We want a radio-controlled bird that flies by flapping its wings, for people who've never flown anything. They'd unpack it, charge it and throw it in a sports hall or over a lawn on a calm evening. We sell it under our own brand and have it made under contract, 200,000 a year. It ships assembled, so keep it within 250 mm long and 320 mm across the wings. It should weigh no more than 16 g ready to fly, because it will hit people. It needs about eight minutes in the air per charge, on a nominal 3.7 V supply like the rest of our range, drawing about 1.7 W with everything on.

It has to work with our two-channel 2.4 GHz handset, throttle and left/right. It also has to take our 5 V charging lead, which ends in a 2.0 by 0.6 mm barrel plug, and be full again within 45 minutes. Expect rough hands. Somebody will squeeze the body hard when launching, and somebody will hold the wings still with the throttle open. Neither should jam or burn anything. It'll come down on grass all the time. If it climbs or dives, the owner should be able to trim that out by hand, without tools.

The factory is a toy moulder with a bench assembly line. Their cutting dies can't handle anything much thinner than paper. The line has simple jigs, but nobody has time to tune birds one by one, so left and right have to come out matched from the parts themselves.

The designer's answer:

Weight rules everything here. The ceiling is 16 g, so I aim for 14 g, which is 0.14 N. The other hard cases are a squeezed body, stalled wings and a span of 320 mm at most.

**How many wings**

One pair of wings is simplest. With a 93 mm chord, even at the full 320 mm span, it gives about 240 cm², or nearly 600 g/m² at 14 g. Both wings also swing down together, so the body heaves. I choose four wings in an X: two films of about 200 cm² each, for 350 g/m². Two V-shaped rockers cross on one pin. Each carries an upper wing on one side and a lower wing on the other, so it balances about the pin, and the two swing against each other. The spar tips stand 137 mm out, which makes 274 mm across.

The spars are 1 mm pultruded carbon, 129 mm long and 0.155 g each. Steel wire of that size would weigh 0.8 g each and add 2.6 g in all. The films are 0.015 mm polyester. That is too thin for the factory's dies, so they are laser cut. Tape holds them to the spars and doubles their roots. The roots are clamped on two pegs along the back, and a fold in the upper film's root gives the slack that the closing wings take up.

**Keeping the two rockers in step**

I take 15 mN·m as the peak air load on each rocker, an estimate still to be tested, and size for 25. A single crank on the centre line could drive both rockers through two slanting links. But those links would lean about 30 degrees, and the crank's sideways motion would put the rockers some 60 degrees out of step. Two cranks that mesh with each other and turn in mirror image avoid this. Their teeth stand a quarter pitch off the crank pin, so one moulding serves both sides and the line has nothing to adjust.

Each crank has a 2 mm throw, and the link pin sits 7.8 mm from the pivot. That swings each rocker about 30 degrees. The spars of one side close to 5.4 degrees apart and open to about 65, so they don't meet.

Both rockers at 25 mN·m ask 50 × 2/7.8 = 12.8 mN·m of the cranks. The motor is a 7 by 14 mm coreless type that stalls at 0.93 mN·m. Through 22.5:1 at 85% it gives 17.8. Friction in links and pins may raise the demand to about 17, so the margin at the sizing load is thin and the friction must be measured. In flight the motor runs at 0.32 mN·m, a third of stall, and about 23,000 rpm, which is 17 wingbeats a second.

**Fitting 22.5:1 into a bird's chest**

One stage from a 7-tooth pinion would need a wheel of about 158 teeth, 47 mm across at module 0.3. The body is 30 mm wide. Two stages fit: 7 to 35, then 8 to 36. An 8 to 40 first stage has the same ratio, but the 40-tooth wheel would reach within 0.6 mm of the right crank's centre, where the hub is 1.2 mm in radius.

Pinion, compound gear, rockers and frame are moulded PA6; cranks and links are moulded acetal. The pinion is pressed on the motor's shaft; the other gears, the links and the rockers run on greased stainless pins with 0.1 mm of play. A bird has ten pins, two million a year, so they are cold headed. Each is pressed home on the floor of a blind seat, which sets the end play without a gauge.

The pivot pin is a cantilever, so that both rockers slide on from the front. A link pulls with 25/7.8 = 3.2 N. Two make 6.4 N, and I take 7. At 7.45 mm from the frame's face, on 1.2 mm diameter, that is 52 N·mm over 0.17 mm³, or about 310 MPa. Hardened 420 steel yields above 1,000 MPa, but fatigue at the edge of the press fit is still to be worked out.

**A body that can be squeezed**

A thermoformed shell of 0.3 mm polystyrene would weigh about 2.8 g over roughly 90 cm² of skin. Steam-moulded polypropylene bead foam, with a wall of about 3 mm at 45 g/L, weighs about 1.3 g and bounces. It comes as two halves and a beak, with 2 degrees of draft and ribs that bed the frame, cell and board. Foam alone would be pressed into the gears, so the frame has a guard on each side, 0.4 mm outside the crank teeth, to take the thumb's load.

**Tail, steering and balance**

Fin, tailplane and rudder are die cut from 2 mm foam sheet, and the first two slot together. A carbon strip stiffens the tail's root. Each elevator is a flap between two slits, which the owner bends up to 10 degrees and which stays there.

For steering, a 1.5 g servo at the hinge, 158 mm behind the wing pivot, would move the balance about 11 mm aft. A 0.14 g coil around a 2 mm magnet on the rudder's yoke takes its place, and a second magnet returns it to centre. The coil gives 0.03 mN·m. At 2 m/s, 2.4 Pa on 7 cm² at a 14 mm lever asks 0.024. The second magnet takes roughly 0.01 more at 28 degrees, so the rudder falls short of that even at 2 m/s, and further in faster flight. It needs a stronger coil or a weaker centring pull.

The 2 g cell stands in the head. Beside the board it would sit some 60 mm further aft and shift the balance by about 9 mm. As placed, I estimate balance at 27 mm behind the spars, about where the bird is neutral.

**Power and wiring**

With the rudder centred the bird draws 0.40 A: 0.37 for the motor, the rest for radio and lamp. Four fifths of a 70 mAh cell lasts 56/400 h, or 8.4 minutes. Held hard over, the coil adds 62 mA and the time falls to 7.3. If the wings are held, the motor draws 1.0 A and the whole bird up to 1.09 A, over the cell's 1.05 A. The controller cuts the motor after half a second over 0.6 A, but held at part throttle it can stay just under that, with 0.6² × 3.7 = 1.3 W in a winding rated for 0.5.

One 0.4 mm board carries radio, controller, charger, switch and socket; the last two reach down into openings in the belly. Leads are soldered, because plugs weigh too much. Those for cell and lamp pass under the gears, and two fine ones run along the keel to the coil.

**Putting it together**

The motor with its pinion goes into the frame from behind, then gears, rockers, pins and links from the front, with a jig holding the cranks mirrored. Drive, board, lamp and cell are wired and run in an open nest, so their faults show before they are glued into the foam. The nest sets them into the right half. Tail and beak follow, then the left half. Films, spars and tapes go on last, and caps are glued over the pegs. There is no service access: a dead cell or stripped gear means a new bird. It saves the weight of a hatch and plugs, but the buyer must be asked, and the EU wants owner-removable cells from February 2027.

**Check against the brief**

- Flying, by beginners: to be tested; balanced about neutral, it may need weight further forward or a larger tailplane.
- Span: met, 274 mm of 320. Length: met, about 221 mm of 250.
- Mass: to be tested. The pieces come to about 11.2 g in 45 g/L foam, and leads, glue and paint should bring that to 14. At 150 g/L the pieces alone would weigh about 16 g, which breaks the limit once leads and glue are added, and the bird would balance near 39 mm, tail-heavy, so the factory weighs foam parts from every batch and rejects any batch above 45 g/L.
- Eight minutes: to be tested; 8.4 flying straight, 7.3 with constant full rudder.
- 1.7 W at 3.7 V: to be tested; I expect 0.46 A in flight with everything on, which leaves no reserve.
- Charging lead: met, a 2.1 mm bore round a 0.6 mm pin. Charging in 45 minutes: to be tested; at 180 mA I expect about 35.
- Handset: 2.4 GHz, both channels provided; the link and the steering are to be tested.
- Squeezing: missed so far. 4 N or less beside the teeth bends the guard's free front through its 0.4 mm gap, and a hard squeeze can exceed that, so it must be braced there, then tested. Grass landings: to be tested.
- Held wings: missed so far. At stall each link can carry 17.8/(2 × 2) = 4.5 N, and more near the ends of the stroke, which is above the 3.2 N I size for. Where crank and link come into line, only the give of the held wings and the drive limits that force, not the motor. So before release the whole drive must be sized for the highest force measured with the wings gripped close to the body, all through the stroke, which may cost some weight. The model doesn't have this change yet: its drive is still sized for 3.2 N at each link. Against burning, the controller must also keep the total under 1.05 A and lower its cut-off with the throttle.
- Trim by hand: 10 degrees each way without tools; whether that is enough is to be tested.
- Matched sides: the meshed cranks keep the beat in step once a jig has set them; the films' tension is to be tested.
- 200,000 a year: not shown. Moulds, dies and headed pins suit it, but the hours for 400,000 laser-cut films, steam-moulded foam and hand soldering must be worked out.

The weak spots are the thin drive margin, the small stability margin, the rudder's torque, the guards' stiffness, the drive's strength when the wings are held and the sealed body.

design.py (build123d, millimetres) builds the pieces and their assembly, and ends with product, the parts list, where each made piece names the folder of its shop programs. Its other words: bodies: what moves as one, the first standing still; joins: how the copies of a body hold; joints: a tree, each at 0 in the pose drawn; holds_by: the pair that keeps a setting, or hand, or load; flexible: thin and springy; stops: copies that meet at the end of a range; loops: pins that close a linkage; couples: gears, screws, belts and cables; cables: drawn only; order: each copy with the way it comes from, and how far; show: about six seconds of the product at work; stands: false if it is held, hung or bolted down; slings: cloth or cord fast to two bodies; limbs: a latch, tab or flap that bends as part of its piece; yearly: how many are made in a year; spec: the ratings, loads, sizes and flows of such a product; drives: what moves each axis; balances: it walks, flies, swims or balances. Part 1 of 2:

FILE: design.py
"""Flapping-wing radio-controlled bird: four film wings on two crossed rockers, one motor, a magnetic rudder."""

import functools
import math

from build123d import *


# Places are measured from the wing pivot, midway between the rockers: x aft, y to the bird's right, z up.
# The pieces of the wing drive have their own Z along the pivot (aft), X to the right and Y up.
PIVOT_HEIGHT = 36.6
DRAFT, FOAM_DRAFT, BLEND = 0.6, 2, 0.3

# ---- Body: (back x, z, belly x, z, half width at the shoulder, crown, half width, widest at this share of the depth)
BEAK_ROWS = [
    (-34.4, -28.8, -33.4, -29.9, 0.5, 0.2, 0.7, 0.45),
    (-34.5, -24.0, -29.6, -28.7, 1.9, 0.9, 2.6, 0.45),
]
BEAK_STEP = 0.5  # its root lies so far inside the rim of the face
SPIGOT_D, SPIGOT_LENGTH = 3.6, 2  # locates the beak
BODY_ROWS = [
    (-33.0, -17.0, -24.4, -27.4, 4.1, 2.0, 5.0, 0.45),
    (-30.6, -11.5, -20.0, -26.5, 6.3, 3.0, 7.3, 0.45),
    (-25.5, -6.5, -15.5, -26.7, 8.6, 3.5, 9.8, 0.42),
    (-18.0, -3.4, -10.5, -28.0, 10.6, 3.6, 12.3, 0.42),
    (-9.0, -2.8, -4.5, -30.4, 12.0, 3.2, 14.8, 0.42),
    (2.0, -3.0, 3.0, -33.3, 11.8, 3.2, 15.1, 0.41),
    (8.0, -2.8, 8.4, -34.8, 11.3, 3.0, 14.7, 0.42),
    (14.0, -2.6, 14.0, -35.8, 10.8, 2.9, 14.1, 0.42),
    (28.0, -2.4, 28.0, -36.5, 9.6, 2.5, 12.7, 0.42),
    (44.0, -2.4, 44.0, -34.2, 8.0, 2.0, 11.1, 0.42),
    (60.0, -2.6, 60.0, -29.0, 6.3, 1.6, 9.0, 0.42),
    (74.0, -3.0, 74.0, -22.2, 5.0, 1.1, 6.9, 0.43),
    (84.0, -3.7, 84.0, -15.8, 4.2, 0.8, 5.4, 0.47),
    (91.0, -4.6, 91.0, -11.4, 3.6, 0.6, 4.3, 0.50),
]
BELLY_FULLNESS = 2.3
EYE_AT, EYE_LOOK, EYE_DEPTH, EYE_RADII = (-17.5, 11.3, -13.7), (-0.35, 0.94, -0.05), 0.6, (30, 9)  # the hollow under each brow; its radii along and across
BODY_WALL = 3.05
BULKHEAD_FRONT, BULKHEAD_REAR, BULKHEAD_BOTTOM, ROOM_END = 7.4, 10.4, -21.5, 74  # air passes under the bulkhead, from the neck past the motor to the belly opening
NECK_FRONT, NECK_REAR, NECK_WIDTH = -6.5, 5.5, 18.8
DOWELS, DOWEL_D, DOWEL_LENGTH, DOWEL_BOSS = [(-28, -15), (73.5, -8.5)], 3, 2.2, 7  # on the right half, in sockets of the left
SEAT_GAP, WIRE_WAY, CELL_WIRE_WAY = 0.05, 0.8, 3.4  # glue round what is bedded in the foam, and the grooves for the leads
# The cell leans in the head, where it balances the tail, upwind of the motor and far from the charger. Its own X runs down along it, its Y aft.
CELL_SIZE, CELL_AT, CELL_SLOPE = (20, 4, 12), (-14.5, -16.4), 48
CELL_GRIP, CELL_LIP, CELL_SEAT_END = 2.5, 3.0, -4.5  # each end stands so deep in a socket of the foam
LAMP_AT, LAMP_D, LAMP_LENGTH, LAMP_FLANGE_D = (-1, -6.5), 3, 5.4, 3.8  # ahead of the cell, on its axes

# ---- Gears: 35/7 x 36/8 = 22.5:1
MODULE, PRESSURE_ANGLE, TOOTH_THINNING = 0.3, 20, 0.03
PINION_TEETH, WHEEL_TEETH, SMALL_TEETH, CRANK_TEETH = 7, 35, 8, 36
PINION_SHIFT, SMALL_SHIFT, PINION_ADDENDUM, WHEEL_ADDENDUM = 0.45, 0.5, 0.8, 0.9
MESH_BIAS = 0.03  # the axles stand so much closer, since the load spreads the gears by their play
FIRST_CENTRES = MODULE * (PINION_TEETH + WHEEL_TEETH) / 2 - MESH_BIAS
SECOND_CENTRES = MODULE * ((SMALL_TEETH + CRANK_TEETH) / 2 + SMALL_SHIFT) - MESH_BIAS
CRANK_Y, CRANK_Z = MODULE * CRANK_TEETH / 2, -15
COMPOUND_BEARING = 233  # from the right crank, degrees
GEAR_FRONT, CRANK_FACE, CRANK_WEB, CRANK_RIM_D = -1.8, 1.2, 0.8, 8.4
COMPOUND_FRONT, WHEEL_FRONT, WHEEL_FACE = -2.0, 1.3, 1.0  # the wheel runs behind the crank gears, beside the right one's hub
PINION_FRONT, PINION_FACE, PINION_BORE = 0.2, 2.6, 0.75  # the shaft bottoms in its blind bore
HUB_D, HUB_STEP, HUB_END_D, HUB_END = 2.8, 0.7, 2.35, 2.55  # the cranks' hubs step down well ahead of the wheel, and all three end at the frame's bosses
# Each wheel is gated in a well on a pad beside its hub, so that the pip is off the bore and the thrust faces
GATE_AT, GATE_PAD_D, WELL_D, WELL_DEPTH = (-2, 0), 2.0, 1.2, 0.2
THROW = 2

# ---- Pins: (shank, length, head, head height). A running bore is PLAY over its pin, a seat GRIP under it.
# Each is knurled at its tip and pressed home on the floor of a blind seat, which sets the end play.
PIVOT_PIN = (1.2, 13.5, 1.8, 0.5)
AXLE = (1.0, 8.5, 1.6, 0.5)
LINK_PIN = (0.8, 4.5, 1.3, 0.4)
RUDDER_PIN = (0.8, 2.5, 1.3, 0.4)
PLAY, GRIP, END_PLAY, SEAT_FLOOR = 0.1, 0.02, 0.15, 0.6
LEAD_IN, EDGE_BREAK, PIN_POINT = 0.3, 0.1, 0.2  # a bore under a pin's head has only the edge break, and the pin's point finds it
LONG_KNURL, SHORT_KNURL = 2.0, 1.3

# ---- Motor: coreless 0714, 3.7 ohm, 0.97 mN m/A. It is rated at a third of its stall torque: 0.37 A, and 0.5 W lost in the winding.
MOTOR_D, MOTOR_LENGTH, MOTOR_SHAFT_D, MOTOR_SHAFT_LENGTH = 7, 14, 0.8, 3
SHAFT_FLUTES, SHAFT_FLUTE, SHAFT_KNURL = 10, 0.1, 2  # the straight knurl under the pinion
MOTOR_FREE_RPM, MOTOR_TORQUE, MOTOR_STALL, GEAR_EFFICIENCY = 35000, 0.00032, 0.00093, 0.85
MOTOR_RPM = MOTOR_FREE_RPM * (1 - MOTOR_TORQUE / MOTOR_STALL)

# ---- Gear frame
PLATE_FRONT, PLATE_REAR = 3.0, 3.8
STRUT, BOSS_D, BOSS_END = 1.4, 2.3, 7.2
BOSS_RIB = 1.0  # ties each axle's boss to the motor's sleeve over its whole length
SLEEVE_D, SLEEVE_END, MOTOR_WINDOW = 8.4, BULKHEAD_REAR, 4.6
# An arm on each side carries a guard between the crank gear's teeth and the flank, and takes the pinch of a hand launch
GUARD_Y, GUARD_WALL, GUARD_HEIGHT, GUARD_FRONT, GUARD_REAR = 11.5, 0.7, 3, -2.2, 6
SPINE_D, SPINE_END_D, SPINE_END, SPINE_DROP = 2.6, 1.9, 17, 1.4  # it lies low, under the rear rocker's hub and the lower film
PIVOT_BOSS_END, HUB_ROOM_D = 9.7, 3.4
# The thin post and the web behind it, both glued into the body's seam: (x, bottom z, top z, thickness)
POST_ROWS = [(PLATE_FRONT, -10.2, -1.8, 0.9), (-3.5, -8.0, -1.9, 0.76), (-10, -5.6, -3.6, 0.62)]
WEB_ROWS = [(PLATE_REAR, -10.4, -1.6, 0.9), (SLEEVE_END, -10.3, -1.7, 0.76), (SPINE_END, -4.5, -1.8, 0.62)]
PEG_D, PEG_TOP, FRONT_PEG_X, REAR_PEG_X = 1.2, 3.2, 15, 82
COLLAR_D = 2.0  # the retainers clamp both films on the pegs' collars
RETAINER_D, RETAINER_HEIGHT = 2.2, 2.6
SADDLE_LENGTH, SADDLE_WALL, SADDLE_DEPTH = 5, 0.7, 2.3

# ---- Rockers and links
DIHEDRAL, OPENING = 15, 15  # the V of each rocker, and how far it stands turned from closed
ROCKER_X, ROCKER_REACH, ROCKER_ARM_D, ROCKER_WEB, ROCKER_WEB_REACH = 1.6, 13, 2.5, 1.4, 9
ROCKER_HUB_D, ROCKER_HUB_END_D = 3.1, 2.6  # each hub swells toward its arms
ROCKER_TIP_D, ROCKER_TIP_TAPER = 2.0, 3
ROCKER_NOSE, ROCKER_HOLE_D, ROCKER_HOLE_AT = -4.2, 0.8, (4.4, 2.4)
ROCKER_TAIL = PLATE_REAR - END_PLAY  # the pivot pin's seat begins right behind the frame's struts
LUG_ARM, LUG_ANGLE, LUG_D, LUG_FRONT = 7.8, 6.5, 2.2, -2.7
REAR_TAB, REAR_LUG_BLEND = 2.3, 0.5  # the rear rocker's long lug hangs on a thicker tab, and runs into it with a fillet
# The links turn each rocker back 2.7 degrees short of closed; the play of all four bores together is 1.5 degrees.
LINK_LENGTH, LINK_EYE_D, LINK_EYE_WIDTH, LINK_WIDTH, LINK_THICKNESS = 13.7, 2.4, 1.6, 1.8, 1.0
LINK_FRONT = LUG_FRONT - END_PLAY - LINK_EYE_WIDTH
LINK_PIN_X = LINK_FRONT - END_PLAY
LINK_PIN_TIP = LINK_PIN_X + LINK_PIN[1]
# Each rocker: its plane, the two ends of its hub, the side of its lug, and the thickness of the lug's tab
FRONT_ROCKER = (-ROCKER_X, ROCKER_NOSE, -END_PLAY / 2, -1, ROCKER_WEB)
REAR_ROCKER = (ROCKER_X, END_PLAY / 2, ROCKER_TAIL, 1, REAR_TAB)

# ---- Wings
SPAR_D, SPAR_TIP, SPAR_RISE, SOCKET_DEPTH, GLUE_GAP = 1.0, 137, 1.6, 5, 0.05  # the socket's depth and gap
WING_FULLNESS = 2.15
FILM, CHORD, ROOT_RADIUS, PEG_HOLE = 0.015, 93, 1.0, 1.3  # the film's thickness
PEG_SLOT = 2.9  # the films' rear hole is a slot, which takes up the scatter of the foam between the pegs
ROOT_TAPE_WIDTH, ROOT_TAPE, ROOT_TAPE_LAP = 5, 0.05, 4.5  # a clear tape doubles each film's root and is punched in place over the pegs
NOTCH_DEPTH, NOTCH_HALF_WIDTH, NOTCH_RADIUS = 10, 14.5, 8
FOLD_OUT, FOLD_ANGLE = 6.2, 58  # the upper film dips to the pegs, and the wings take up this slack as they close
# The loose rear of each wing hangs down behind a line from the spar's tip to the root: (x, distance along the spar)
SAG_TIP, SAG_ROOT, SAG_ANGLE, SAG_RADIUS = (9, SPAR_TIP), (CHORD, 7), 22, 12
TAPE, TAPE_GUM, TAPE_LAP, TAPE_START, TAPE_END = 0.02, 0.01, 5, 16, 136.5
UPPER_ANGLE = DIHEDRAL + OPENING  # the lower spars lie level

# ---- Tail, all of one foam sheet
SHEET = 2
SHEET_SLOT = SHEET + GLUE_GAP  # every slot and fork that takes the sheet
HINGE_X, HINGE_Z, HINGE_GAP, RUDDER_THROW = 158, 10.5, 0.6, 28
FIN_FRONT, FIN_SHELF_Z = 78, -0.5  # the rear peg sits on the shelf, against its step
FIN_BACK = [(90, 0.2), (107, 3.3), (132, 13.5), (HINGE_X - HINGE_GAP, 26.6)]
KEEL_HEEL = [(HINGE_X - HINGE_GAP, -3.2), (170.5, -4.0), (165, -12)]
KEEL_SCALLOPS = [((154, -14.5), (140, -11.2)), ((130, -14.3), (121, -13.0)), ((109, -16.6), (100, -14.8)), ((90, -17.1), (FIN_FRONT, -17))]
RUDDER_OUTLINE = [(HINGE_X + HINGE_GAP, 26.4), (183, 34.8), (187, 29.5), (184, 17), (171.5, -2.9), (HINGE_X + HINGE_GAP, -2.2)]
TAIL_NOSE, TAIL_SLOPE, TAIL_BRIDGE = (92, -8.3), 18, 16
TANG_LENGTH, TANG_WIDTH = 14, 3  # the tailplane's tang fills the fin's slot and is bedded in the body
STIFFENER_LENGTH, STIFFENER = 50, 0.5  # a carbon strip as wide as the sheet is thick, buried in the keel under the tailplane
# One lobe of the tailplane: (along it from its nose, out from the fin)
LOBE_FRONT = [(0, 3), (4, 11.5), (21, 27), (45, 43), (67, 53.5), (77, 55), (83, 51), (86, 42)]
LOBE_REAR = [(86, 42), (85.3, 28), (82, 13.5)]
TAIL_NOTCH = [(62, 5), (53, SHEET_SLOT / 2)]  # it also leads the fin in
ELEVATOR_ROOT, ELEVATOR_ENDS, ELEVATOR_SLIT, ELEVATOR_TRIM = 74, (18, 41.5), 0.5, 10

# ---- Rudder actuator, measured from the coil's middle on the hinge line
COIL_D, COIL_BORE, COIL_LENGTH = 6.2, 4.8, 2.6
CUP_D, CUP_RIM, CUP_FLOOR, CUP_FRONT = 7.5, 1.6, -2.0, -2.7
CUP_BOSS_D, CUP_BOSS_Z = 2.0, 4.9
CUP_WIRE_AT, CUP_WIRE_D = (-2.5, -0.9), 1.0  # the coil's leads leave forward through the floor, away from the yoke
MAGNET, CENTRING_X = 2, -5.5  # the two magnets lie crosswise with their poles opposed, which centres the rudder
YOKE_PLAY = 0.2  # in each eye and at each of its faces
HOLDER_NECK, HOLDER_NECK_END, HOLDER_CHEEK, HOLDER_CHEEK_HEIGHT, HOLDER_END = 3.4, -7.2, 0.75, 6.2, -10.5
YOKE_ARM, YOKE_WIDTH, YOKE_BACK, YOKE_TAB_END, YOKE_TAB_HEIGHT = 0.8, 2.2, 2.8, 9, 4.4
RUDDER_PIN_Z = CUP_BOSS_Z + 2 * YOKE_PLAY + YOKE_ARM
PADDLE_HEIGHT, PADDLE_WIDTH, PADDLE_NOSE = 3.2, 1.0, -0.4
ACTUATOR_NOTCH = 14

# ---- Board and what it carries, in the board's coordinates (Z to the bird's left, on the side of the parts)
BOARD_LENGTH, BOARD_HEIGHT, BOARD, BOARD_CORNER = 32, 16, 0.4, 1.5
BOARD_AT, BOARD_SLOPE = (33.4, -33.1), 16
PARTS_ROOM, BOARD_LAND = 2.6, 1.0
# Foam that stands in from the flanks (x0, y0, x1, y1): two feet, a post and a bridge hold the board's rim in a groove,
# and its back is glued to two ribs of the right half, behind the switch and in line with the charging plug's push
BOARD_GRIPS = [(-3, -4, 3, 1.5), (25, -4, 35, 1.5), (4.5, 13.5, 8, 18), (21, 14, 24, 26)]
BOARD_RIBS = [(6, -4, 12, 3.5), (21, -4, 24, 26)]
SWITCH_AT, SWITCH_SIZE, SWITCH_KNOB, SWITCH_TRAVEL = (9, -1.0), (6.7, 2.6, 1.4), (1.3, 1.5, 0.9), 1.5  # PCM12 slide switch
TONGUE_WIDTH, TONGUE_LENGTH, TONGUE_CORNER = 9.6, 3.1, 0.6  # carries the switch down into the belly opening
SWITCH_OPENING, SLIDER_SIZE = (12, 6), (3.6, 1.6, 1.0)
SWITCH_PEGS, SWITCH_HOLE = [(-1.5, -0.03), (1.5, -0.03)], 0.9  # locating pegs of the PCM12 slide switch
SOCKET_AT, SOCKET_SIZE, SOCKET_NOSE = (22.5, 2.0), (3.6, 4.0, 3.2), (3.0, 3.6)
SOCKET_LEGS, SOCKET_HOLE = [(0, 0.2), (-1.35, -0.7), (1.35, -0.7)], 0.7  # centre pin first
PLUG_D, PLUG_PIN_D, PLUG_DEPTH = 2.0, 0.6, 5.5  # DC barrel plug 2.0 x 0.6
# Holes for the soldered leads
PADS = {**{name: (1.9, 2.2 + 1.8 * k) for k, name in enumerate(("cell heat", "cell+", "cell-", "lamp+", "lamp-", "motor-", "motor+"))},
        "coil a": (30.1, 5.0), "coil b": (30.1, 6.9), "aerial": (30.1, 12.9)}
PAD_HOLE = 0.5


def polar(radius, degrees, centre=(0, 0)):
    return (centre[0] + radius * math.cos(math.radians(degrees)), centre[1] + radius * math.sin(math.radians(degrees)))


def bearing(start, end):
    return math.degrees(math.atan2(end[1] - start[1], end[0] - start[0]))


def corner(side, other, opposite):
    """The angle of a triangle between two of its sides."""
    return math.degrees(math.acos((side**2 + other**2 - opposite**2) / (2 * side * other)))


def meshed(phase, teeth, toward, other_teeth):
    """Where a tooth of the other gear stands, if one of this gear stands at phase."""
    return toward + 180 + 180 / other_teeth - (phase - toward) * teeth / other_teeth


# ---- The drive as it stands, seen along the pivot
RIGHT_CRANK, LEFT_CRANK = (CRANK_Y, CRANK_Z), (-CRANK_Y, CRANK_Z)
COMPOUND = polar(SECOND_CENTRES, COMPOUND_BEARING, RIGHT_CRANK)
MOTOR = (0, COMPOUND[1] + math.sqrt(FIRST_CENTRES**2 - COMPOUND[0] ** 2))
RIGHT_LUG = polar(LUG_ARM, LUG_ANGLE - OPENING)
CRANK_ANGLE = bearing(RIGHT_CRANK, RIGHT_LUG) - corner(THROW, math.dist(RIGHT_CRANK, RIGHT_LUG), LINK_LENGTH)
RIGHT_THROW = polar(THROW, CRANK_ANGLE, RIGHT_CRANK)
LEFT_LUG, LEFT_THROW = (-RIGHT_LUG[0], RIGHT_LUG[1]), (-RIGHT_THROW[0], RIGHT_THROW[1])
CRANK_PHASE = 90 / CRANK_TEETH  # a quarter pitch, so that two like gears mesh with their cranks mirrored
COMPOUND_ANGLE = meshed(CRANK_ANGLE + CRANK_PHASE, CRANK_TEETH, COMPOUND_BEARING, SMALL_TEETH)
PINION_ANGLE = meshed(COMPOUND_ANGLE, WHEEL_TEETH, bearing(COMPOUND, MOTOR), PINION_TEETH)
RATIO = WHEEL_TEETH / PINION_TEETH * CRANK_TEETH / SMALL_TEETH
# Each rocker turns back where crank and link stand in line.
CLOSED, OPEN = (bearing((0, 0), RIGHT_CRANK) + corner(LUG_ARM, math.hypot(*RIGHT_CRANK), LINK_LENGTH + way * THROW) for way in (1, -1))
ROCKER_RANGE = [LUG_ANGLE - OPENING - CLOSED, LUG_ANGLE - OPENING - OPEN]

BIRD = Pos(0, 0, PIVOT_HEIGHT)
DRIVE = Plane.YZ
BOARD_PLANE = Plane.XZ.offset(-BOARD / 2) * Pos(*BOARD_AT) * Rot(0, 0, BOARD_SLOPE)
CELL_PLANE = Plane.XZ * Pos(*CELL_AT) * Rot(0, 0, -CELL_SLOPE)
LAMP_PLACE = CELL_PLANE * Pos(*LAMP_AT) * Rot(0, -90, 0)
TAIL_PLANE = Pos(TAIL_NOSE[0], 0, TAIL_NOSE[1]) * Rot(0, -TAIL_SLOPE, 0)
HINGE = Pos(HINGE_X, 0, HINGE_Z)
STANDING, HANGING = (Align.CENTER, Align.CENTER, Align.MIN), (Align.CENTER, Align.CENTER, Align.MAX)


def post(at, diameter, root, end):
    """A drafted round boss along Z, from its root to its end."""
    with BuildPart(mode=Mode.PRIVATE) as boss:
        with BuildSketch(Plane.XY.offset(root)), Locations(at):
            Circle(diameter / 2)
        extrude(amount=end - root, taper=DRAFT)
    return boss.part


def blended_post(at, diameter, root, end):
    """A post that runs into the face at its root with a fillet."""
    with BuildPart(mode=Mode.PRIVATE) as boss:
        add(post(at, diameter, root, end))
        add(post(at, diameter + 4 * BLEND, root, 2 * root - end))
        fillet(boss.edges().filter_by(GeomType.CIRCLE).filter_by(lambda edge: abs(edge.radius - diameter / 2) < 1e-4), BLEND)
        split(bisect_by=Plane.XY.offset(root), keep=Keep.TOP if end > root else Keep.BOTTOM)
    return boss.part


def pin_seat(at, diameter, mouth, floor, lead_in=LEAD_IN):
    """The room that a core pin leaves along Z: a bore with a lead-in at its mouth."""
    way = math.copysign(1, floor - mouth)
    with BuildPart(mode=Mode.PRIVATE) as seat:
        with BuildSketch(Plane.XZ):
            Polygon((0, mouth), (diameter / 2 + lead_in, mouth), (diameter / 2, mouth + way * lead_in), (diameter / 2, floor), (0, floor), align=None)
        revolve(axis=Axis.Z)
    return Pos(*at) * seat.part


def fork_mouth(mouth, way, height):
    """The lead-in of a fork that takes the foam sheet between its X faces: it opens at the level mouth, toward way along Z."""
    throat = mouth - way * 4 * LEAD_IN
    with BuildPart(mode=Mode.PRIVATE) as wedge:
        with BuildSketch(Plane.XZ):
            Polygon((SHEET / 2, throat), (SHEET_SLOT / 2 + LEAD_IN, mouth), (-SHEET_SLOT / 2 - LEAD_IN, mouth), (-SHEET / 2, throat), align=None)
        extrude(amount=height, both=True)
    return wedge.part


# ======== Body

def body_section(back_x, back_z, belly_x, belly_z, shoulder, crown, half_width, widest):
    """A crowned back between two shoulder creases, over full flanks and a round belly."""
    back, belly = Vector(back_x, 0, back_z), Vector(belly_x, 0, belly_z)
    depth = (belly - back).length
    flank = [(shoulder, crown), (half_width - (half_width - shoulder) / 4, (crown + widest * depth) / 2)]
    for turn in map(math.radians, (0, 25, 50, 72)):
        flank.append((half_width * math.cos(turn) ** (2 / BELLY_FULLNESS), depth * (widest + (1 - widest) * math.sin(turn) ** (2 / BELLY_FULLNESS))))
    right, left = ([back + (belly - back) * (down / depth) + Vector(0, side * out, 0) for out, down in flank] for side in (1, -1))
    steps = [0, 4, 8, 15, 22, 28, 34]
    return Face(Wire([Edge.make_three_point_arc(left[0], back, right[0]),
                      Edge.make_spline([*right, belly, *left[::-1]], parameters=steps + [2 * steps[-1] - s for s in steps[-2::-1]])]))


def room_row(before, row, after):
    """A row of the skin moved in by the wall, and by more where the skin runs at a slant."""
    back_x, back_z, belly_x, belly_z, shoulder, crown, half_width, widest = row
    flank = BODY_WALL * math.hypot(1, (after[6] - before[6]) / (after[2] - before[2]))
    down = bearing((back_x, back_z), (belly_x, belly_z))
    belly = BODY_WALL / math.sin(math.radians(bearing(before[2:4], after[2:4]) - down))
    return (*polar(BODY_WALL, down, (back_x, back_z)), *polar(-belly, down, (belly_x, belly_z)), shoulder - 0.7 * flank, 0.75 * crown, half_width - flank, widest)


def eye_hollow(side, depth=EYE_DEPTH):
    """A barrel that lies along the cheek on the right (1) or left (-1) and dips into it."""
    along, across = EYE_RADII
    with BuildPart(mode=Mode.PRIVATE) as barrel:
        with BuildSketch():
            with BuildLine():
                arc = CenterArc((0, across - along), along, 70, 40)
                Polyline(arc @ 1, ((arc @ 1).X, 0), ((arc @ 0).X, 0), arc @ 0)
            make_face()
        revolve(axis=Axis.X)
    at, look = (Vector(x, side * y, z) for x, y, z in (EYE_AT, EYE_LOOK))
    return Plane(at + look.normalized() * (across - depth), x_dir=look.cross(Vector(0, 0, 1)), z_dir=look) * barrel.part


@functools.cache
def body_skin():
    with BuildPart(mode=Mode.PRIVATE) as skin:
        loft([body_section(*row) for row in BODY_ROWS])
        add([eye_hollow(side) for side in (1, -1)], mode=Mode.SUBTRACT)
    return skin.part


def pocket(outline, depth, side=0, draft=FOAM_DRAFT):
    """A drafted pocket from the seam into the right (1), the left (-1) or both halves; outline gives its corners (x, z)."""
    with BuildPart(mode=Mode.PRIVATE) as room:
        for way in (side,) if side else (1, -1):
            with BuildSketch(Plane.XZ) as mouth:
                Polygon(*outline, align=None)
            with BuildSketch(Plane.XZ.offset(-way * depth)):
                offset(mouth.sketch_local, -depth * math.tan(math.radians(draft)), kind=Kind.INTERSECTION)
            loft(ruled=True)
    return room.part


def rib(outline, side=0):
    """Foam that is left standing from the flank to the seam."""
    return pocket(outline, 15, side, -FOAM_DRAFT)


def span(x0, z0, x1, z1):
    return [(x0, z0), (x1, z0), (x1, z1), (x0, z1)]


def on_seam(plane, corners):
    """Where points of the board's or the cell's plane lie on the seam: (x, z)."""
    return [(p.X, p.Z) for p in ((plane * Pos(*corner)).position for corner in corners)]


def on_board(*sides):
    return on_seam(BOARD_PLANE, span(*sides))


def on_cell(*sides):
    return on_seam(CELL_PLANE, span(*sides))


def on_tail(*sides):
    return on_seam(Plane.XZ * Pos(*TAIL_NOSE) * Rot(0, 0, TAIL_SLOPE), span(*sides))


def dowel(place, diameter, length):
    """A drafted peg along the Z of place, with a lead-in at its tip."""
    tip = diameter / 2 - length * math.tan(math.radians(FOAM_DRAFT))
    with BuildPart(mode=Mode.PRIVATE) as peg:
        with BuildSketch(Plane.XZ):
            Polygon((0, 0), (diameter / 2, 0), (tip, length - LEAD_IN), (tip - LEAD_IN, length), (0, length), align=None)
        revolve(axis=Axis.Z)
    return place * peg.part


def seam_dowels(gap=0.0):
    return [dowel(Plane.XZ * Pos(*at), DOWEL_D + 2 * gap, DOWEL_LENGTH + 4 * gap) for at in DOWELS]


def beak_spigot(gap=0.0):
    back, belly = (Vector(x, 0, z) for x, z in (BODY_ROWS[0][:2], BODY_ROWS[0][2:4]))
    return dowel(Plane((back + belly) / 2, z_dir=(belly - back).cross(Vector(0, 1, 0))), SPIGOT_D + 2 * gap, SPIGOT_LENGTH + 4 * gap)


@functools.cache
def body_hollow():
    """All that is taken out of the foam: the room between its ribs, the openings, the seats and the ways for the leads."""
    cell_end, cell_face, cell_side = (size / 2 + SEAT_GAP for size in CELL_SIZE)
    cell_free, lip = cell_end - CELL_GRIP, cell_face + CELL_LIP
    with BuildPart(mode=Mode.PRIVATE) as hollow:
        loft([body_section(*room_row(*BODY_ROWS[k - 1:k + 2])) for k in range(1, len(BODY_ROWS) - 2)], ruled=True)
        add([eye_hollow(side, EYE_DEPTH + BODY_WALL) for side in (1, -1)], mode=Mode.SUBTRACT)
        # The room ends at the front in the sockets for the cell's ends, with the lamp's room ahead of the cell
        head = on_seam(CELL_PLANE, [(-25, lip), (-cell_free, lip), (-cell_free, -cell_face), (LAMP_AT[0], -cell_face), (LAMP_AT[0], -15), (cell_free, -15), (cell_free, lip)])
        lip_end = (CELL_SEAT_END, head[-1][1] - (CELL_SEAT_END - head[-1][0]) * math.tan(math.radians(CELL_SLOPE)))
        add(pocket([*head, lip_end, (CELL_SEAT_END, -45), (ROOM_END, -45), (ROOM_END, head[0][1])], 15), mode=Mode.INTERSECT)
        add(rib(span(BULKHEAD_FRONT, BULKHEAD_BOTTOM, BULKHEAD_REAR, 0)), mode=Mode.SUBTRACT)
        add(rib(span(DOWELS[1][0] - DOWEL_BOSS / 2, DOWELS[1][1] - DOWEL_BOSS / 2, ROOM_END + 1, 0)), mode=Mode.SUBTRACT)
        for grip in BOARD_GRIPS:
            add(rib(on_board(*grip)), mode=Mode.SUBTRACT)
        for back in BOARD_RIBS:
            add(rib(on_board(*back), 1), mode=Mode.SUBTRACT)
        add(pocket(span(NECK_FRONT, -14, NECK_REAR, 2), NECK_WIDTH / 2))
        # Seats of the frame's sleeve, guards, post and web
        with Locations(Plane.YZ.offset(PLATE_REAR)), Locations(MOTOR):
            Cylinder(SLEEVE_D / 2 - 0.05, SLEEVE_END - PLATE_REAR + 1, align=STANDING)
        guard_room = GUARD_HEIGHT / 2 + 0.6
        add(pocket(span(GUARD_FRONT - 0.6, CRANK_Z - guard_room, GUARD_REAR + 0.6, CRANK_Z + guard_room), GUARD_Y + GUARD_WALL))
        add(pocket(span(POST_ROWS[-1][0] - 0.3, -9, NECK_FRONT + 1, 2), POST_ROWS[-1][3] / 2 + 0.04))
        add(pocket(span(NECK_REAR - 1, MOTOR[1], SPINE_END + 0.3, 2), WEB_ROWS[1][3] / 2))
        # Pocket of the cell, the groove for the leads round its lower end, and the seats of the lamp and the beak
        add(pocket(on_cell(-cell_end, -cell_face, cell_end, cell_face), cell_side, draft=0))
        ahead, lowest, _, behind = on_cell(cell_free - 3, -cell_face - WIRE_WAY, cell_end + WIRE_WAY, 2 * lip)
        add(pocket([ahead, lowest, (CELL_SEAT_END + 1, lowest[1]), (CELL_SEAT_END + 1, behind[1]), behind], CELL_WIRE_WAY / 2))
        with Locations(LAMP_PLACE):
            Cylinder(LAMP_D / 2 + GLUE_GAP / 2, LAMP_LENGTH, align=STANDING)
            with Locations((0, 0, 1 + SEAT_GAP)):
                Cylinder(LAMP_FLANGE_D / 2 + SEAT_GAP, 2, align=HANGING)
        add(beak_spigot(SEAT_GAP))
        # Groove for the board and, on the left, room for its parts
        add(pocket(on_board(-SEAT_GAP, -SEAT_GAP, BOARD_LENGTH + SEAT_GAP, BOARD_HEIGHT + SEAT_GAP), BOARD / 2))
        add(pocket(on_board(BOARD_LAND, BOARD_LAND, BOARD_LENGTH - BOARD_LAND, BOARD_HEIGHT - BOARD_LAND), PARTS_ROOM, -1))
        # Belly openings for the switch and the charging socket, and room for the solder on the socket's legs
        for side, top in ((-1, 5), (1, 0)):
            add(pocket(on_board(SWITCH_AT[0] - SWITCH_OPENING[0] / 2, -6, SWITCH_AT[0] + SWITCH_OPENING[0] / 2, top), SWITCH_OPENING[1] / 2, side))
        socket_front, socket_rear = (SOCKET_AT[0] + way * (SOCKET_SIZE[0] / 2 + 0.4) for way in (-1, 1))
        add(pocket(on_board(socket_front, -6, socket_rear, 5), BOARD / 2 + SOCKET_SIZE[2] + 0.2, -1))
        add(pocket(on_board(socket_front, 0.4, socket_rear, SOCKET_AT[1] + 1.2), 1.0, 1))
        # Slots for the fin and the tailplane's tang, and under the tang the way for the coil's leads
        add(pocket(span(FIN_FRONT, -25, 95, 2), SHEET / 2))
        add(pocket(on_tail(-TANG_LENGTH - SEAT_GAP, -SHEET / 2 - SEAT_GAP, 2, SHEET / 2 + SEAT_GAP), TANG_WIDTH / 2 + SEAT_GAP, draft=0))
        add(pocket(on_tail(-TANG_LENGTH - 7, -SHEET / 2 - WIRE_WAY - SEAT_GAP, 2, -SHEET / 4), SHEET / 2 + WIRE_WAY, -1))
    return hollow.part


@functools.cache
def body_shell():
    with BuildPart(mode=Mode.PRIVATE) as shell:
        add(body_skin())
        add(body_hollow(), mode=Mode.SUBTRACT)
    return shell.part


def make_right_body():
    with BuildPart() as half:
        add(body_shell())
        split(bisect_by=Plane.XZ, keep=Keep.BOTTOM)
        add(seam_dowels())
    return half.part


def make_left_body():
    with BuildPart() as half:
        add(body_shell())
        split(bisect_by=Plane.XZ, keep=Keep.TOP)
        add(seam_dowels(SEAT_GAP), mode=Mode.SUBTRACT)
    return half.part


def make_beak():
    back_x, back_z, belly_x, belly_z, shoulder, crown, half_width, widest = BODY_ROWS[0]
    down = bearing((back_x, back_z), (belly_x, belly_z))
    root = (*polar(BEAK_STEP, down, (back_x, back_z)), *polar(-BEAK_STEP, down, (belly_x, belly_z)), shoulder - BEAK_STEP, crown - BEAK_STEP / 2, half_width - BEAK_STEP, widest)
    with BuildPart() as beak:
        loft([body_section(*row) for row in (*BEAK_ROWS, root)])
        add(beak_spigot())
    return beak.part


# ======== Wing drive

def gear_outline(teeth, shift=0.0, addendum=1.0, phase=0.0):
    """Involute teeth, the first one at phase."""
    pitch, angle = MODULE * teeth / 2, math.radians(PRESSURE_ANGLE)
    base, root, tip = pitch * math.cos(angle), pitch + MODULE * (shift - 1.25), pitch + MODULE * (shift + addendum)

    def half_tooth(radius):
        roll = math.acos(min(base / radius, 1))
        return math.degrees((math.pi / 2 + 2 * shift * math.tan(angle) - TOOTH_THINNING / MODULE) / teeth + math.tan(angle) - angle - math.tan(roll) + roll)

    flank = [base, base + 0.4 * (tip - base), tip]
    with BuildSketch(mode=Mode.PRIVATE) as outline:
        with BuildLine():
            for middle in (phase + 360 * k / teeth for k in range(teeth)):
                for side in (-1, 1):
                    Line(polar(root, middle + side * half_tooth(base)), polar(base, middle + side * half_tooth(base)))
                    ThreePointArc(*(polar(radius, middle + side * half_tooth(radius)) for radius in flank))
                Line(polar(tip, middle - half_tooth(tip)), polar(tip, middle + half_tooth(tip)))
                Line(polar(root, middle + half_tooth(base)), polar(root, middle + 360 / teeth - half_tooth(base)))
        make_face()
    return outline.sketch


def gate_pad(root, top):
    with BuildPart(mode=Mode.PRIVATE) as pad:
        add(post(GATE_AT, GATE_PAD_D, root, top))
        add(post(GATE_AT, WELL_D, top, top + math.copysign(WELL_DEPTH, root - top)), mode=Mode.SUBTRACT)
    return pad.part


def make_pinion():
    with BuildPart() as pinion:
        extrude(gear_outline(PINION_TEETH, PINION_SHIFT, PINION_ADDENDUM), amount=PINION_FACE, dir=(0, 0, 1))
        add(pin_seat((0, 0), PINION_BORE, PINION_FACE, PLATE_REAR - MOTOR_SHAFT_LENGTH - PINION_FRONT, 2 * EDGE_BREAK), mode=Mode.SUBTRACT)
    return pinion.part


def make_compound_gear():
    rear = WHEEL_FRONT + WHEEL_FACE
    with BuildPart() as gear:
        extrude(Pos(0, 0, COMPOUND_FRONT) * gear_outline(SMALL_TEETH, SMALL_SHIFT, PINION_ADDENDUM), amount=WHEEL_FRONT - COMPOUND_FRONT, dir=(0, 0, 1))
        extrude(Pos(0, 0, WHEEL_FRONT) * gear_outline(WHEEL_TEETH, -PINION_SHIFT, WHEEL_ADDENDUM), amount=WHEEL_FACE, dir=(0, 0, 1))
        add(post((0, 0), HUB_END_D, rear, HUB_END))
        add(gate_pad(rear, HUB_END))
        add(pin_seat((0, 0), AXLE[0] + PLAY, COMPOUND_FRONT, HUB_END, EDGE_BREAK), mode=Mode.SUBTRACT)
    return gear.part


def make_crank_gear():
    rear = GEAR_FRONT + CRANK_FACE
    with BuildPart() as gear:
        extrude(Pos(0, 0, GEAR_FRONT) * gear_outline(CRANK_TEETH, phase=CRANK_PHASE), amount=CRANK_FACE, dir=(0, 0, 1))
        add(post((0, 0), CRANK_RIM_D, GEAR_FRONT, rear - CRANK_WEB), mode=Mode.SUBTRACT)
        fillet(gear.edges().filter_by(GeomType.CIRCLE).filter_by_position(Axis.Z, rear - CRANK_WEB - 0.01, rear - CRANK_WEB + 0.01), BLEND)
        add(post((0, 0), HUB_D, rear, GEAR_FRONT))
        add(blended_post((0, 0), HUB_D, rear, HUB_STEP))
        add(post((0, 0), HUB_END_D, HUB_STEP, HUB_END))
        for end in (LUG_FRONT, LINK_PIN_TIP + SEAT_FLOOR):
            add(post((THROW, 0), LUG_D, rear, end))
        add(gate_pad(rear, LUG_FRONT))
        add(pin_seat((0, 0), AXLE[0] + PLAY, GEAR_FRONT, HUB_END, EDGE_BREAK), mode=Mode.SUBTRACT)
        add(pin_seat((THROW, 0), LINK_PIN[0] - GRIP, LUG_FRONT, LINK_PIN_TIP), mode=Mode.SUBTRACT)
    return gear.part


def make_link():
    with BuildPart() as link:
        with BuildSketch(), Locations((LINK_LENGTH / 2, 0)):
            Rectangle(LINK_LENGTH, LINK_WIDTH)
        extrude(amount=LINK_THICKNESS / 2, both=True)
        with Locations((0, 0), (LINK_LENGTH, 0)):
            Cylinder(LINK_EYE_D / 2, LINK_EYE_WIDTH)
        for eye in ((0, 0), (LINK_LENGTH, 0)):
            add(pin_seat(eye, LINK_PIN[0] + PLAY, -LINK_EYE_WIDTH / 2, LINK_EYE_WIDTH / 2, EDGE_BREAK), mode=Mode.SUBTRACT)
    return link.part


def arm_plane(side, x):
    """Z runs out along a rocker's right (1) or left (-1) arm, on the spar's axis."""
    return Plane(origin=(*polar(SPAR_RISE, 90 + side * DIHEDRAL), x), x_dir=(0, 0, 1), z_dir=(*polar(1, 90 - side * (90 - DIHEDRAL)), 0))


def on_spar_line(out, above=0.0):
    return polar(out, DIHEDRAL, polar(SPAR_RISE + above, 90 + DIHEDRAL))


def lug_place(side):
    return polar(LUG_ARM, 90 - side * (90 - LUG_ANGLE))


def rocker_blank(x, hub_front, hub_rear, side, tab_thickness):
    """A V with its hub under the middle, and a lug for the link under its right (1) or left (-1) arm."""
    lug = lug_place(side)
    with BuildPart(mode=Mode.PRIVATE) as blank:
        with Locations(arm_plane(1, x)):
            Cylinder(ROCKER_ARM_D / 2, ROCKER_REACH, align=STANDING)
        chamfer(blank.edges().filter_by(GeomType.CIRCLE).sort_by(Axis.X)[-1], (ROCKER_ARM_D - ROCKER_TIP_D) / 2, ROCKER_TIP_TAPER, reference=blank.faces().sort_by(Axis.X)[-1])
        split(bisect_by=Plane.YZ)
        mirror(about=Plane.YZ)
        with BuildSketch(Plane.XY.offset(x)):
            reach = on_spar_line(ROCKER_WEB_REACH, -0.6)
            Polygon((0, 0.3 - ROCKER_HUB_D / 2), reach, (0, SPAR_RISE), (-reach[0], reach[1]), align=None)
        extrude(amount=ROCKER_WEB / 2, both=True)
        with BuildSketch(Plane.XY.offset(x)):
            tab = [(abs(lug[0]) - LUG_D / 2 + 0.2, lug[1]), (abs(lug[0]) + LUG_D / 2 - 0.2, lug[1]), on_spar_line(LUG_ARM + 1.5), on_spar_line(LUG_ARM - 2)]
            Polygon(*[(side * out, up) for out, up in tab][::side], align=None)
        extrude(amount=tab_thickness / 2, both=True)
        with BuildSketch(Plane.YZ):
            Polygon((0, hub_front), (ROCKER_HUB_END_D / 2, hub_front), (ROCKER_HUB_D / 2, x), (ROCKER_HUB_END_D / 2, hub_rear), (0, hub_rear), align=None)
        revolve(axis=Axis.Z)
        for end in (LUG_FRONT, max(x + ROCKER_ARM_D / 2, LINK_PIN_TIP + SEAT_FLOOR)):
            add(post(lug, LUG_D, x, end))
        if tab_thickness > ROCKER_WEB:
            tab_front = blank.edges().filter_by_position(Axis.Z, x - tab_thickness / 2 - 0.01, x - tab_thickness / 2 + 0.01)
            fillet(tab_front.filter_by(GeomType.CIRCLE), REAR_LUG_BLEND)
        add(pin_seat((0, 0), PIVOT_PIN[0] + PLAY, hub_front, hub_rear, EDGE_BREAK), mode=Mode.SUBTRACT)
        add(pin_seat(lug, LINK_PIN[0] - GRIP, LUG_FRONT, LINK_PIN_TIP), mode=Mode.SUBTRACT)
        with Locations((0, ROCKER_HOLE_AT[1], x)), GridLocations(2 * ROCKER_HOLE_AT[0], 0, 2, 1):
            Cylinder(ROCKER_HOLE_D / 2, 2 * ROCKER_ARM_D, mode=Mode.SUBTRACT)
    return blank.part


def rocker(x, *sizes):
    with BuildPart() as part:
        add(rocker_blank(x, *sizes))
        for side in (1, -1):
            add(arm_plane(side, x) * pin_seat((0, 0), SPAR_D + GLUE_GAP, ROCKER_REACH, ROCKER_REACH - SOCKET_DEPTH, EDGE_BREAK), mode=Mode.SUBTRACT)
    return part.part


def make_front_rocker():
    return rocker(*FRONT_ROCKER)


def make_rear_rocker():
    return rocker(*REAR_ROCKER)


def blade(rows):
    """A thin drafted blade in the centre plane."""
    with BuildPart(mode=Mode.PRIVATE) as part:
        for x, bottom, top, thickness in rows:
            with BuildSketch(Plane.XY.offset(x)), Locations((0, (bottom + top) / 2)):
                Rectangle(thickness, top - bottom)
        loft(ruled=True)
    return part.part


# Each fixed pin of the drive: its place, its kind, where its head bears, and the face of its boss
FRAME_PINS = [((0, 0), PIVOT_PIN, ROCKER_NOSE - END_PLAY, ROCKER_TAIL + END_PLAY),
              (RIGHT_CRANK, AXLE, GEAR_FRONT - END_PLAY, HUB_END + END_PLAY),
              (LEFT_CRANK, AXLE, GEAR_FRONT - END_PLAY, HUB_END + END_PLAY),
              (COMPOUND, AXLE, COMPOUND_FRONT - END_PLAY, HUB_END + END_PLAY)]
# The stack on each peg, from its collar up: lower film, tape, upper film, tape, retainer
UPPER_FILM, LOWER_FILM = SPAR_RISE + (SPAR_D + FILM) / 2, SPAR_RISE - (SPAR_D + FILM) / 2
COLLAR_TOP, ROOT_FILM = LOWER_FILM - FILM / 2, LOWER_FILM + FILM + TAPE_GUM + ROOT_TAPE
RETAINER_Z = ROOT_FILM + FILM / 2 + TAPE_GUM + ROOT_TAPE


def bar(start, end, width):
    with BuildSketch(mode=Mode.PRIVATE) as outline, Locations(Pos(*start) * Rot(0, 0, bearing(start, end))):
        Rectangle(math.dist(start, end), width, align=(Align.MIN, Align.CENTER))
    return outline.sketch


def wing_peg(root):
    """A peg along Z, on a collar that rises from root."""
    with BuildPart(mode=Mode.PRIVATE) as peg:
        add(post((0, 0), COLLAR_D, root, COLLAR_TOP))
        with Locations((0, 0, COLLAR_TOP)):
            Cylinder(PEG_D / 2, PEG_TOP - COLLAR_TOP, align=STANDING)
        chamfer(peg.edges().sort_by(Axis.Z)[-1], LEAD_IN)
    return peg.part


def make_gear_frame():
    middle, pivot_face = (PLATE_FRONT + PLATE_REAR) / 2, FRAME_PINS[0][3]
    with BuildPart() as frame:
        # An A of two struts, tied to the ring round the motor
        with BuildSketch(Plane.XY.offset(PLATE_FRONT)):
            for start, end in (((0, 0), RIGHT_CRANK), ((0, 0), LEFT_CRANK), ((0, 0), MOTOR), (COMPOUND, RIGHT_CRANK), (COMPOUND, LEFT_CRANK)):
                add(bar(start, end, STRUT))
            Polygon(LEFT_CRANK, COMPOUND, RIGHT_CRANK, align=None)
            with Locations(MOTOR):
                Circle(SLEEVE_D / 2 + 0.5)
            with Locations(RIGHT_CRANK, LEFT_CRANK, COMPOUND):
                Circle(BOSS_D / 2 + 0.5)
        extrude(amount=PLATE_REAR - PLATE_FRONT)
        for at, _, _, face in FRAME_PINS[1:]:
            add(post(at, BOSS_D, PLATE_FRONT, face))
            add(post(at, BOSS_D, PLATE_REAR, BOSS_END))
            extrude(Pos(0, 0, PLATE_REAR) * bar(MOTOR, at, BOSS_RIB), amount=BOSS_END - PLATE_REAR)
        add(blended_post(MOTOR, SLEEVE_D, PLATE_REAR, SLEEVE_END))
        # The two guards on their arms
        for side in (1, -1):
            extrude(Pos(0, 0, PLATE_FRONT) * bar((side * CRANK_Y, CRANK_Z), (side * (GUARD_Y + GUARD_WALL / 2), CRANK_Z), GUARD_WALL), amount=GUARD_REAR - PLATE_FRONT)
            for end in (GUARD_FRONT, GUARD_REAR):
                with BuildSketch(Plane.XY.offset(middle)), Locations((side * (GUARD_Y + GUARD_WALL / 2), CRANK_Z)):
                    Rectangle(GUARD_WALL, GUARD_HEIGHT)
                extrude(amount=end - middle, taper=DRAFT)
        # Spine under the wing roots, with its web, the thin post ahead of it, and the pivot's boss behind the rear rocker's hub
        with Locations((0, -SPINE_DROP, PLATE_FRONT)):
            Cone(SPINE_D / 2, SPINE_END_D / 2, SPINE_END - PLATE_FRONT, align=STANDING)
        add(blade(POST_ROWS))
        add(blade(WEB_ROWS))
        add(post((0, 0), HUB_ROOM_D, PLATE_FRONT, pivot_face), mode=Mode.SUBTRACT)
        add(post((0, 0), SPINE_D, pivot_face, PIVOT_BOSS_END))
        add(Plane.ZX * Pos(FRONT_PEG_X, 0) * wing_peg(-SPINE_DROP))
        # Seats of the motor and the pins
        add(pin_seat(MOTOR, MOTOR_D + GLUE_GAP, SLEEVE_END, PLATE_REAR), mode=Mode.SUBTRACT)
        add(post(MOTOR, MOTOR_WINDOW, PLATE_REAR, PLATE_FRONT), mode=Mode.SUBTRACT)
        for at, pin, head, face in FRAME_PINS:
            add(pin_seat(at, pin[0] - GRIP, face, head + pin[1]), mode=Mode.SUBTRACT)
    return frame.part


def pin_profile(shank, length, head, height):
    """Half the section of a headed pin: its head bears on z = 0 and its shank runs up."""
    return [(0, -height), (head / 2 - 0.3 * height, -height), (head / 2, -0.6 * height), (head / 2, 0), (shank / 2, 0),
            (shank / 2, length - PIN_POINT), (shank / 2 - PIN_POINT, length), (0, length)]


def headed_pin(sizes):
    with BuildPart() as pin:
        with BuildSketch(Plane.XZ):
            Polygon(*pin_profile(*sizes), align=None)
        revolve(axis=Axis.Z)
    return pin.part


def make_pivot_pin():
    return headed_pin(PIVOT_PIN)


def make_axle():
    return headed_pin(AXLE)


def make_link_pin():
    return headed_pin(LINK_PIN)


def make_rudder_pin():
    return headed_pin(RUDDER_PIN)


def make_motor():
    with BuildPart() as can:
        Cylinder(MOTOR_D / 2, MOTOR_LENGTH, align=STANDING)
        chamfer(can.edges().filter_by(GeomType.CIRCLE), LEAD_IN)
        Cylinder(MOTOR_SHAFT_D / 2 + 0.03, MOTOR_LENGTH - 2, align=STANDING, mode=Mode.SUBTRACT)
    return can.part


def make_motor_shaft():
    with BuildPart() as shaft, Locations((0, 0, -MOTOR_SHAFT_LENGTH)):
        Cylinder(MOTOR_SHAFT_D / 2, MOTOR_SHAFT_LENGTH + MOTOR_LENGTH - 2.1, align=STANDING)
        with PolarLocations(MOTOR_SHAFT_D / 2, SHAFT_FLUTES):
            Box(SHAFT_FLUTE, SHAFT_FLUTE, SHAFT_KNURL, rotation=(0, 0, 45), align=STANDING, mode=Mode.SUBTRACT)
    return shaft.part


# ======== Wings

def make_spar():
    with BuildPart() as spar, Locations((0, 0, ROCKER_REACH - SOCKET_DEPTH)):
        Cylinder(SPAR_D / 2, SPAR_TIP - ROCKER_REACH + SOCKET_DEPTH, align=STANDING)
        fillet(spar.edges().sort_by(Axis.Z)[-1], 0.4 * SPAR_D)
    return spar.part


def make_spar_tape():
    """Folded round the spar (along Z) and stuck to both faces of the film, which lies on its +Y side."""
    radius, under = (SPAR_D + FILM + TAPE) / 2 + TAPE_GUM, (SPAR_D - TAPE) / 2 - TAPE_GUM
    leave = polar(radius, -45, (0, FILM / 2))
    with BuildPart() as tape:
        with BuildSketch(Plane.XY.offset(TAPE_START)):
            with BuildLine():
                Line((TAPE_LAP, radius + FILM / 2), (0, radius + FILM / 2))
                CenterArc((0, FILM / 2), radius, 90, 225)
                FilletPolyline(leave, (leave[0] + under - leave[1], under), (TAPE_LAP, under), radius=0.5)
            trace(line_width=TAPE)
        extrude(amount=TAPE_END - TAPE_START)
    return tape.part


SAG_LINE = Plane(origin=(*SAG_ROOT, 0), x_dir=(*polar(1, bearing(SAG_ROOT, SAG_TIP) - 90), 0), z_dir=(*polar(-1, bearing(SAG_ROOT, SAG_TIP)), 0))


def wing_edge(steps, root=0):
    """The trailing edge of one wing as it is cut, nearly a quarter ellipse from the tip to the root: (x, distance along the spar)."""
    points = [polar(1, 90 - math.degrees(math.acos(root / SPAR_TIP)) * k / steps) for k in range(steps + 1)]
    return [(CHORD * x / reach, SPAR_TIP * out / reach) for x, out in points for reach in [(x**WING_FULLNESS + out**WING_FULLNESS) ** (1 / WING_FULLNESS)]]


def sagged(point):
    """Where a point of the flat film lies, seen from above, once the rear hangs down."""
    behind = SAG_LINE.to_local_coords(Vector(*point)).X
    turn = min(max(behind / SAG_RADIUS, 0), math.radians(SAG_ANGLE))
    lost = behind - SAG_RADIUS * math.sin(turn) - (behind - SAG_RADIUS * turn) * math.cos(turn)
    return Vector(*point) - SAG_LINE.x_dir * lost

def wing_panel(root):
    """The right wing about its middle surface, from the distance root outward: X aft, Y along the spar."""
    with BuildPart(mode=Mode.PRIVATE) as panel:
        with BuildSketch(SAG_LINE):
            with BuildLine():
                Line((-CHORD - 20, 0), (0, 0))
                roll = JernArc((0, 0), (1, 0), SAG_RADIUS, -SAG_ANGLE)
                PolarLine(roll @ 1, 30, -SAG_ANGLE)
            trace(line_width=FILM)
        extrude(amount=2 * SPAR_TIP, both=True)
        with BuildSketch():
            with BuildLine():
                Spline(*map(sagged, wing_edge(24)))
                Polyline((CHORD, 0), (-ROCKER_X, 0), (-ROCKER_X, SPAR_TIP), (0, SPAR_TIP))
            make_face()
            RectangleRounded(2 * NOTCH_DEPTH, 2 * NOTCH_HALF_WIDTH, NOTCH_RADIUS, mode=Mode.SUBTRACT)
        extrude(amount=40, both=True, mode=Mode.INTERSECT)
        if root:
            split(bisect_by=Plane.XZ.offset(-root), keep=Keep.BOTTOM)
    return panel.part


UPPER_ROOT = FOLD_OUT + ROOT_RADIUS * math.tan(math.radians(FOLD_ANGLE - UPPER_ANGLE) / 2)  # where the flat of an upper wing begins


def root_fold():
    """The middle line of the upper film between its two wings, seen along the pivot: down to a flat on the pegs, and up again."""
    edge, knee = (polar(out, UPPER_ANGLE, polar(UPPER_FILM, 90 + UPPER_ANGLE)) for out in (UPPER_ROOT + 1, FOLD_OUT))
    foot = (knee[0] - (knee[1] - ROOT_FILM) / math.tan(math.radians(FOLD_ANGLE)), ROOT_FILM)
    with BuildLine(mode=Mode.PRIVATE) as fold:
        FilletPolyline(*[(-y, z) for y, z in (edge, knee, foot)], foot, knee, edge, radius=ROOT_RADIUS)
    return fold.edges().sort_by(Axis.X)[1:-1]


def trim_film(rear_side):
    """Cuts the wing on the rear rocker back to its spar, and makes the hole and the slot for the two pegs."""
    with BuildPart(mode=Mode.PRIVATE) as cuts:
        with Locations((ROCKER_X, rear_side * SPAR_TIP / 2, 0)):
            Box(10, SPAR_TIP + 2, 2 * SPAR_TIP, align=(Align.MAX, Align.CENTER, Align.CENTER))
        with BuildSketch():
            with Locations((FRONT_PEG_X, 0)):
                Circle(PEG_HOLE / 2)
            with Locations((REAR_PEG_X, 0)):
                SlotOverall(PEG_SLOT, PEG_HOLE)
        extrude(amount=10, both=True)
    return cuts.part


def make_upper_wing():
    with BuildPart() as wing:
        add(Rot(UPPER_ANGLE, 0, 0) * Pos(0, 0, UPPER_FILM) * wing_panel(UPPER_ROOT))
        mirror(about=Plane.XZ)
        with BuildSketch(Plane.YZ.offset(NOTCH_DEPTH)):
            trace(root_fold(), line_width=FILM)
        extrude(amount=wing_edge(1, UPPER_ROOT)[-1][0] - NOTCH_DEPTH, dir=(1, 0, 0))
        add(trim_film(-1), mode=Mode.SUBTRACT)
    return wing.part


def make_lower_wing():
    with BuildPart() as wing:
        add(Pos(0, 0, LOWER_FILM) * wing_panel(0))
        mirror(about=Plane.XZ)
        add(trim_film(1), mode=Mode.SUBTRACT)
    return wing.part


def root_tape(section):
    """A tape along the centre line over both pegs; section is its shape seen along the pivot."""
    with BuildPart() as tape:
        extrude(Plane.YZ.offset(FRONT_PEG_X - ROOT_TAPE_LAP) * section, amount=REAR_PEG_X - FRONT_PEG_X + 2 * ROOT_TAPE_LAP, dir=(1, 0, 0))
        with Locations((FRONT_PEG_X, 0), (REAR_PEG_X, 0)):
            Cylinder(PEG_HOLE / 2, 1, mode=Mode.SUBTRACT)
    return tape.part


def make_lower_root_tape():
    with BuildSketch() as section:
        Rectangle(ROOT_TAPE_WIDTH, ROOT_TAPE, align=(Align.CENTER, Align.MIN))
    return root_tape(section.sketch)


def make_upper_root_tape():
    """The same tape, lying in the upper film's fold."""
    flat = root_fold()[3].length / 2
    radius = ROOT_RADIUS - TAPE_GUM - (FILM + ROOT_TAPE) / 2
    with BuildSketch() as section:
        with BuildLine():
            Line((-flat, ROOT_TAPE / 2), (flat, ROOT_TAPE / 2))
            for side in (1, -1):
                bend = JernArc((side * flat, ROOT_TAPE / 2), (side, 0), radius, side * FOLD_ANGLE)
                PolarLine(bend @ 1, ROOT_TAPE_WIDTH / 2 - flat - bend.length, 90 - side * (90 - FOLD_ANGLE))
        trace(line_width=ROOT_TAPE)
    return root_tape(section.sketch)


def make_wing_retainer():
    with BuildPart() as cap:
        add(post((0, 0), RETAINER_D, 0, RETAINER_HEIGHT))
        fillet(cap.edges().sort_by(Axis.Z)[-1], 0.3)
        add(pin_seat((0, 0), PEG_D + GLUE_GAP, 0, RETAINER_HEIGHT - SEAT_FLOOR, EDGE_BREAK), mode=Mode.SUBTRACT)
    return cap.part


def make_rear_peg():
    """A saddle on the fin's shelf, whose peg holds the rear of both wing roots."""
    with BuildPart() as peg:
        with Locations((0, 0, FIN_SHELF_Z - SADDLE_DEPTH)):
            Box(SADDLE_LENGTH, SHEET_SLOT + 2 * SADDLE_WALL, SADDLE_DEPTH + SADDLE_WALL, align=STANDING)
            Box(SADDLE_LENGTH, SHEET_SLOT, SADDLE_DEPTH, align=STANDING, mode=Mode.SUBTRACT)
        fillet(peg.edges().filter_by(Axis.X).group_by(Axis.Z)[-1], 0.6)
        add(Rot(0, 0, 90) * fork_mouth(FIN_SHELF_Z - SADDLE_DEPTH, -1, SADDLE_LENGTH), mode=Mode.SUBTRACT)
        add(wing_peg(FIN_SHELF_Z + SADDLE_WALL))
    return peg.part


# ======== Tail

def make_fin():
    """Fin and keel, flat in X (aft) and Y (up)."""
    step = REAR_PEG_X + SADDLE_LENGTH / 2
    with BuildPart() as fin:
        with BuildSketch() as outline:
            with BuildLine():
                Polyline(KEEL_SCALLOPS[-1][1], (FIN_FRONT, FIN_SHELF_Z), (step, FIN_SHELF_Z), (step, FIN_BACK[0][1]), FIN_BACK[0])
                Spline(*FIN_BACK, tangents=((1, 0), polar(1, 27)))
                Polyline(FIN_BACK[-1], *KEEL_HEEL)
                start = KEEL_HEEL[-1]
                for through, end in KEEL_SCALLOPS:
                    ThreePointArc(start, through, end)
                    start = end
            make_face()
            for points, radius in (([end for _, end in KEEL_SCALLOPS[:-1]] + KEEL_HEEL[-1:], 5), ([FIN_BACK[-1], KEEL_HEEL[1], (FIN_FRONT, FIN_SHELF_Z)], 1)):
                fillet([v for v in outline.vertices() if any(math.dist((v.X, v.Y), p) < 0.01 for p in points)], radius)
            # Slot for the tailplane, with a lead-in; slit for the stiffener; notches for the actuator
            with Locations(Pos(*TAIL_NOSE) * Rot(0, 0, TAIL_SLOPE)):
                with Locations((TAIL_BRIDGE, 0)):
                    Rectangle(3 * TAIL_BRIDGE, SHEET_SLOT, align=(Align.MAX, Align.CENTER), mode=Mode.SUBTRACT)
                Polygon((2 - TANG_LENGTH, 0), (2 - TANG_LENGTH, SHEET_SLOT / 2), (-2 - TANG_LENGTH, SHEET_SLOT / 2 + 1), (-2 - TANG_LENGTH, 0), align=None, mode=Mode.SUBTRACT)
                with Locations((STIFFENER_LENGTH - TANG_LENGTH, -SHEET / 2)):
                    Rectangle(2 * STIFFENER_LENGTH, STIFFENER + GLUE_GAP, align=(Align.MAX, Align.MAX), mode=Mode.SUBTRACT)
            with Locations((HINGE_X, HINGE_Z)):
                Rectangle(-2 * CUP_FRONT, ACTUATOR_NOTCH, mode=Mode.SUBTRACT)
                Rectangle(-2 * HOLDER_NECK_END, HOLDER_NECK + 0.1, mode=Mode.SUBTRACT)
        extrude(amount=SHEET / 2, both=True)
    return fin.part


def make_stiffener():
    with BuildPart() as strip:
        Box(STIFFENER_LENGTH, SHEET, STIFFENER, align=(Align.MIN, Align.CENTER, Align.MAX))
    return strip.part


def make_rudder():
    with BuildPart() as rudder:
        with BuildSketch() as outline:
            Polygon(*RUDDER_OUTLINE[::-1], align=None)
            for point, radius in zip(RUDDER_OUTLINE, (0.5, 4, 4, 30, 1, 0.5)):
                fillet(outline.vertices().sort_by_distance(point)[0], radius)
            with Locations((HINGE_X, HINGE_Z)):
                Rectangle(2 * (YOKE_BACK + YOKE_ARM), ACTUATOR_NOTCH, mode=Mode.SUBTRACT)
        extrude(amount=SHEET / 2, both=True)
    return rudder.part
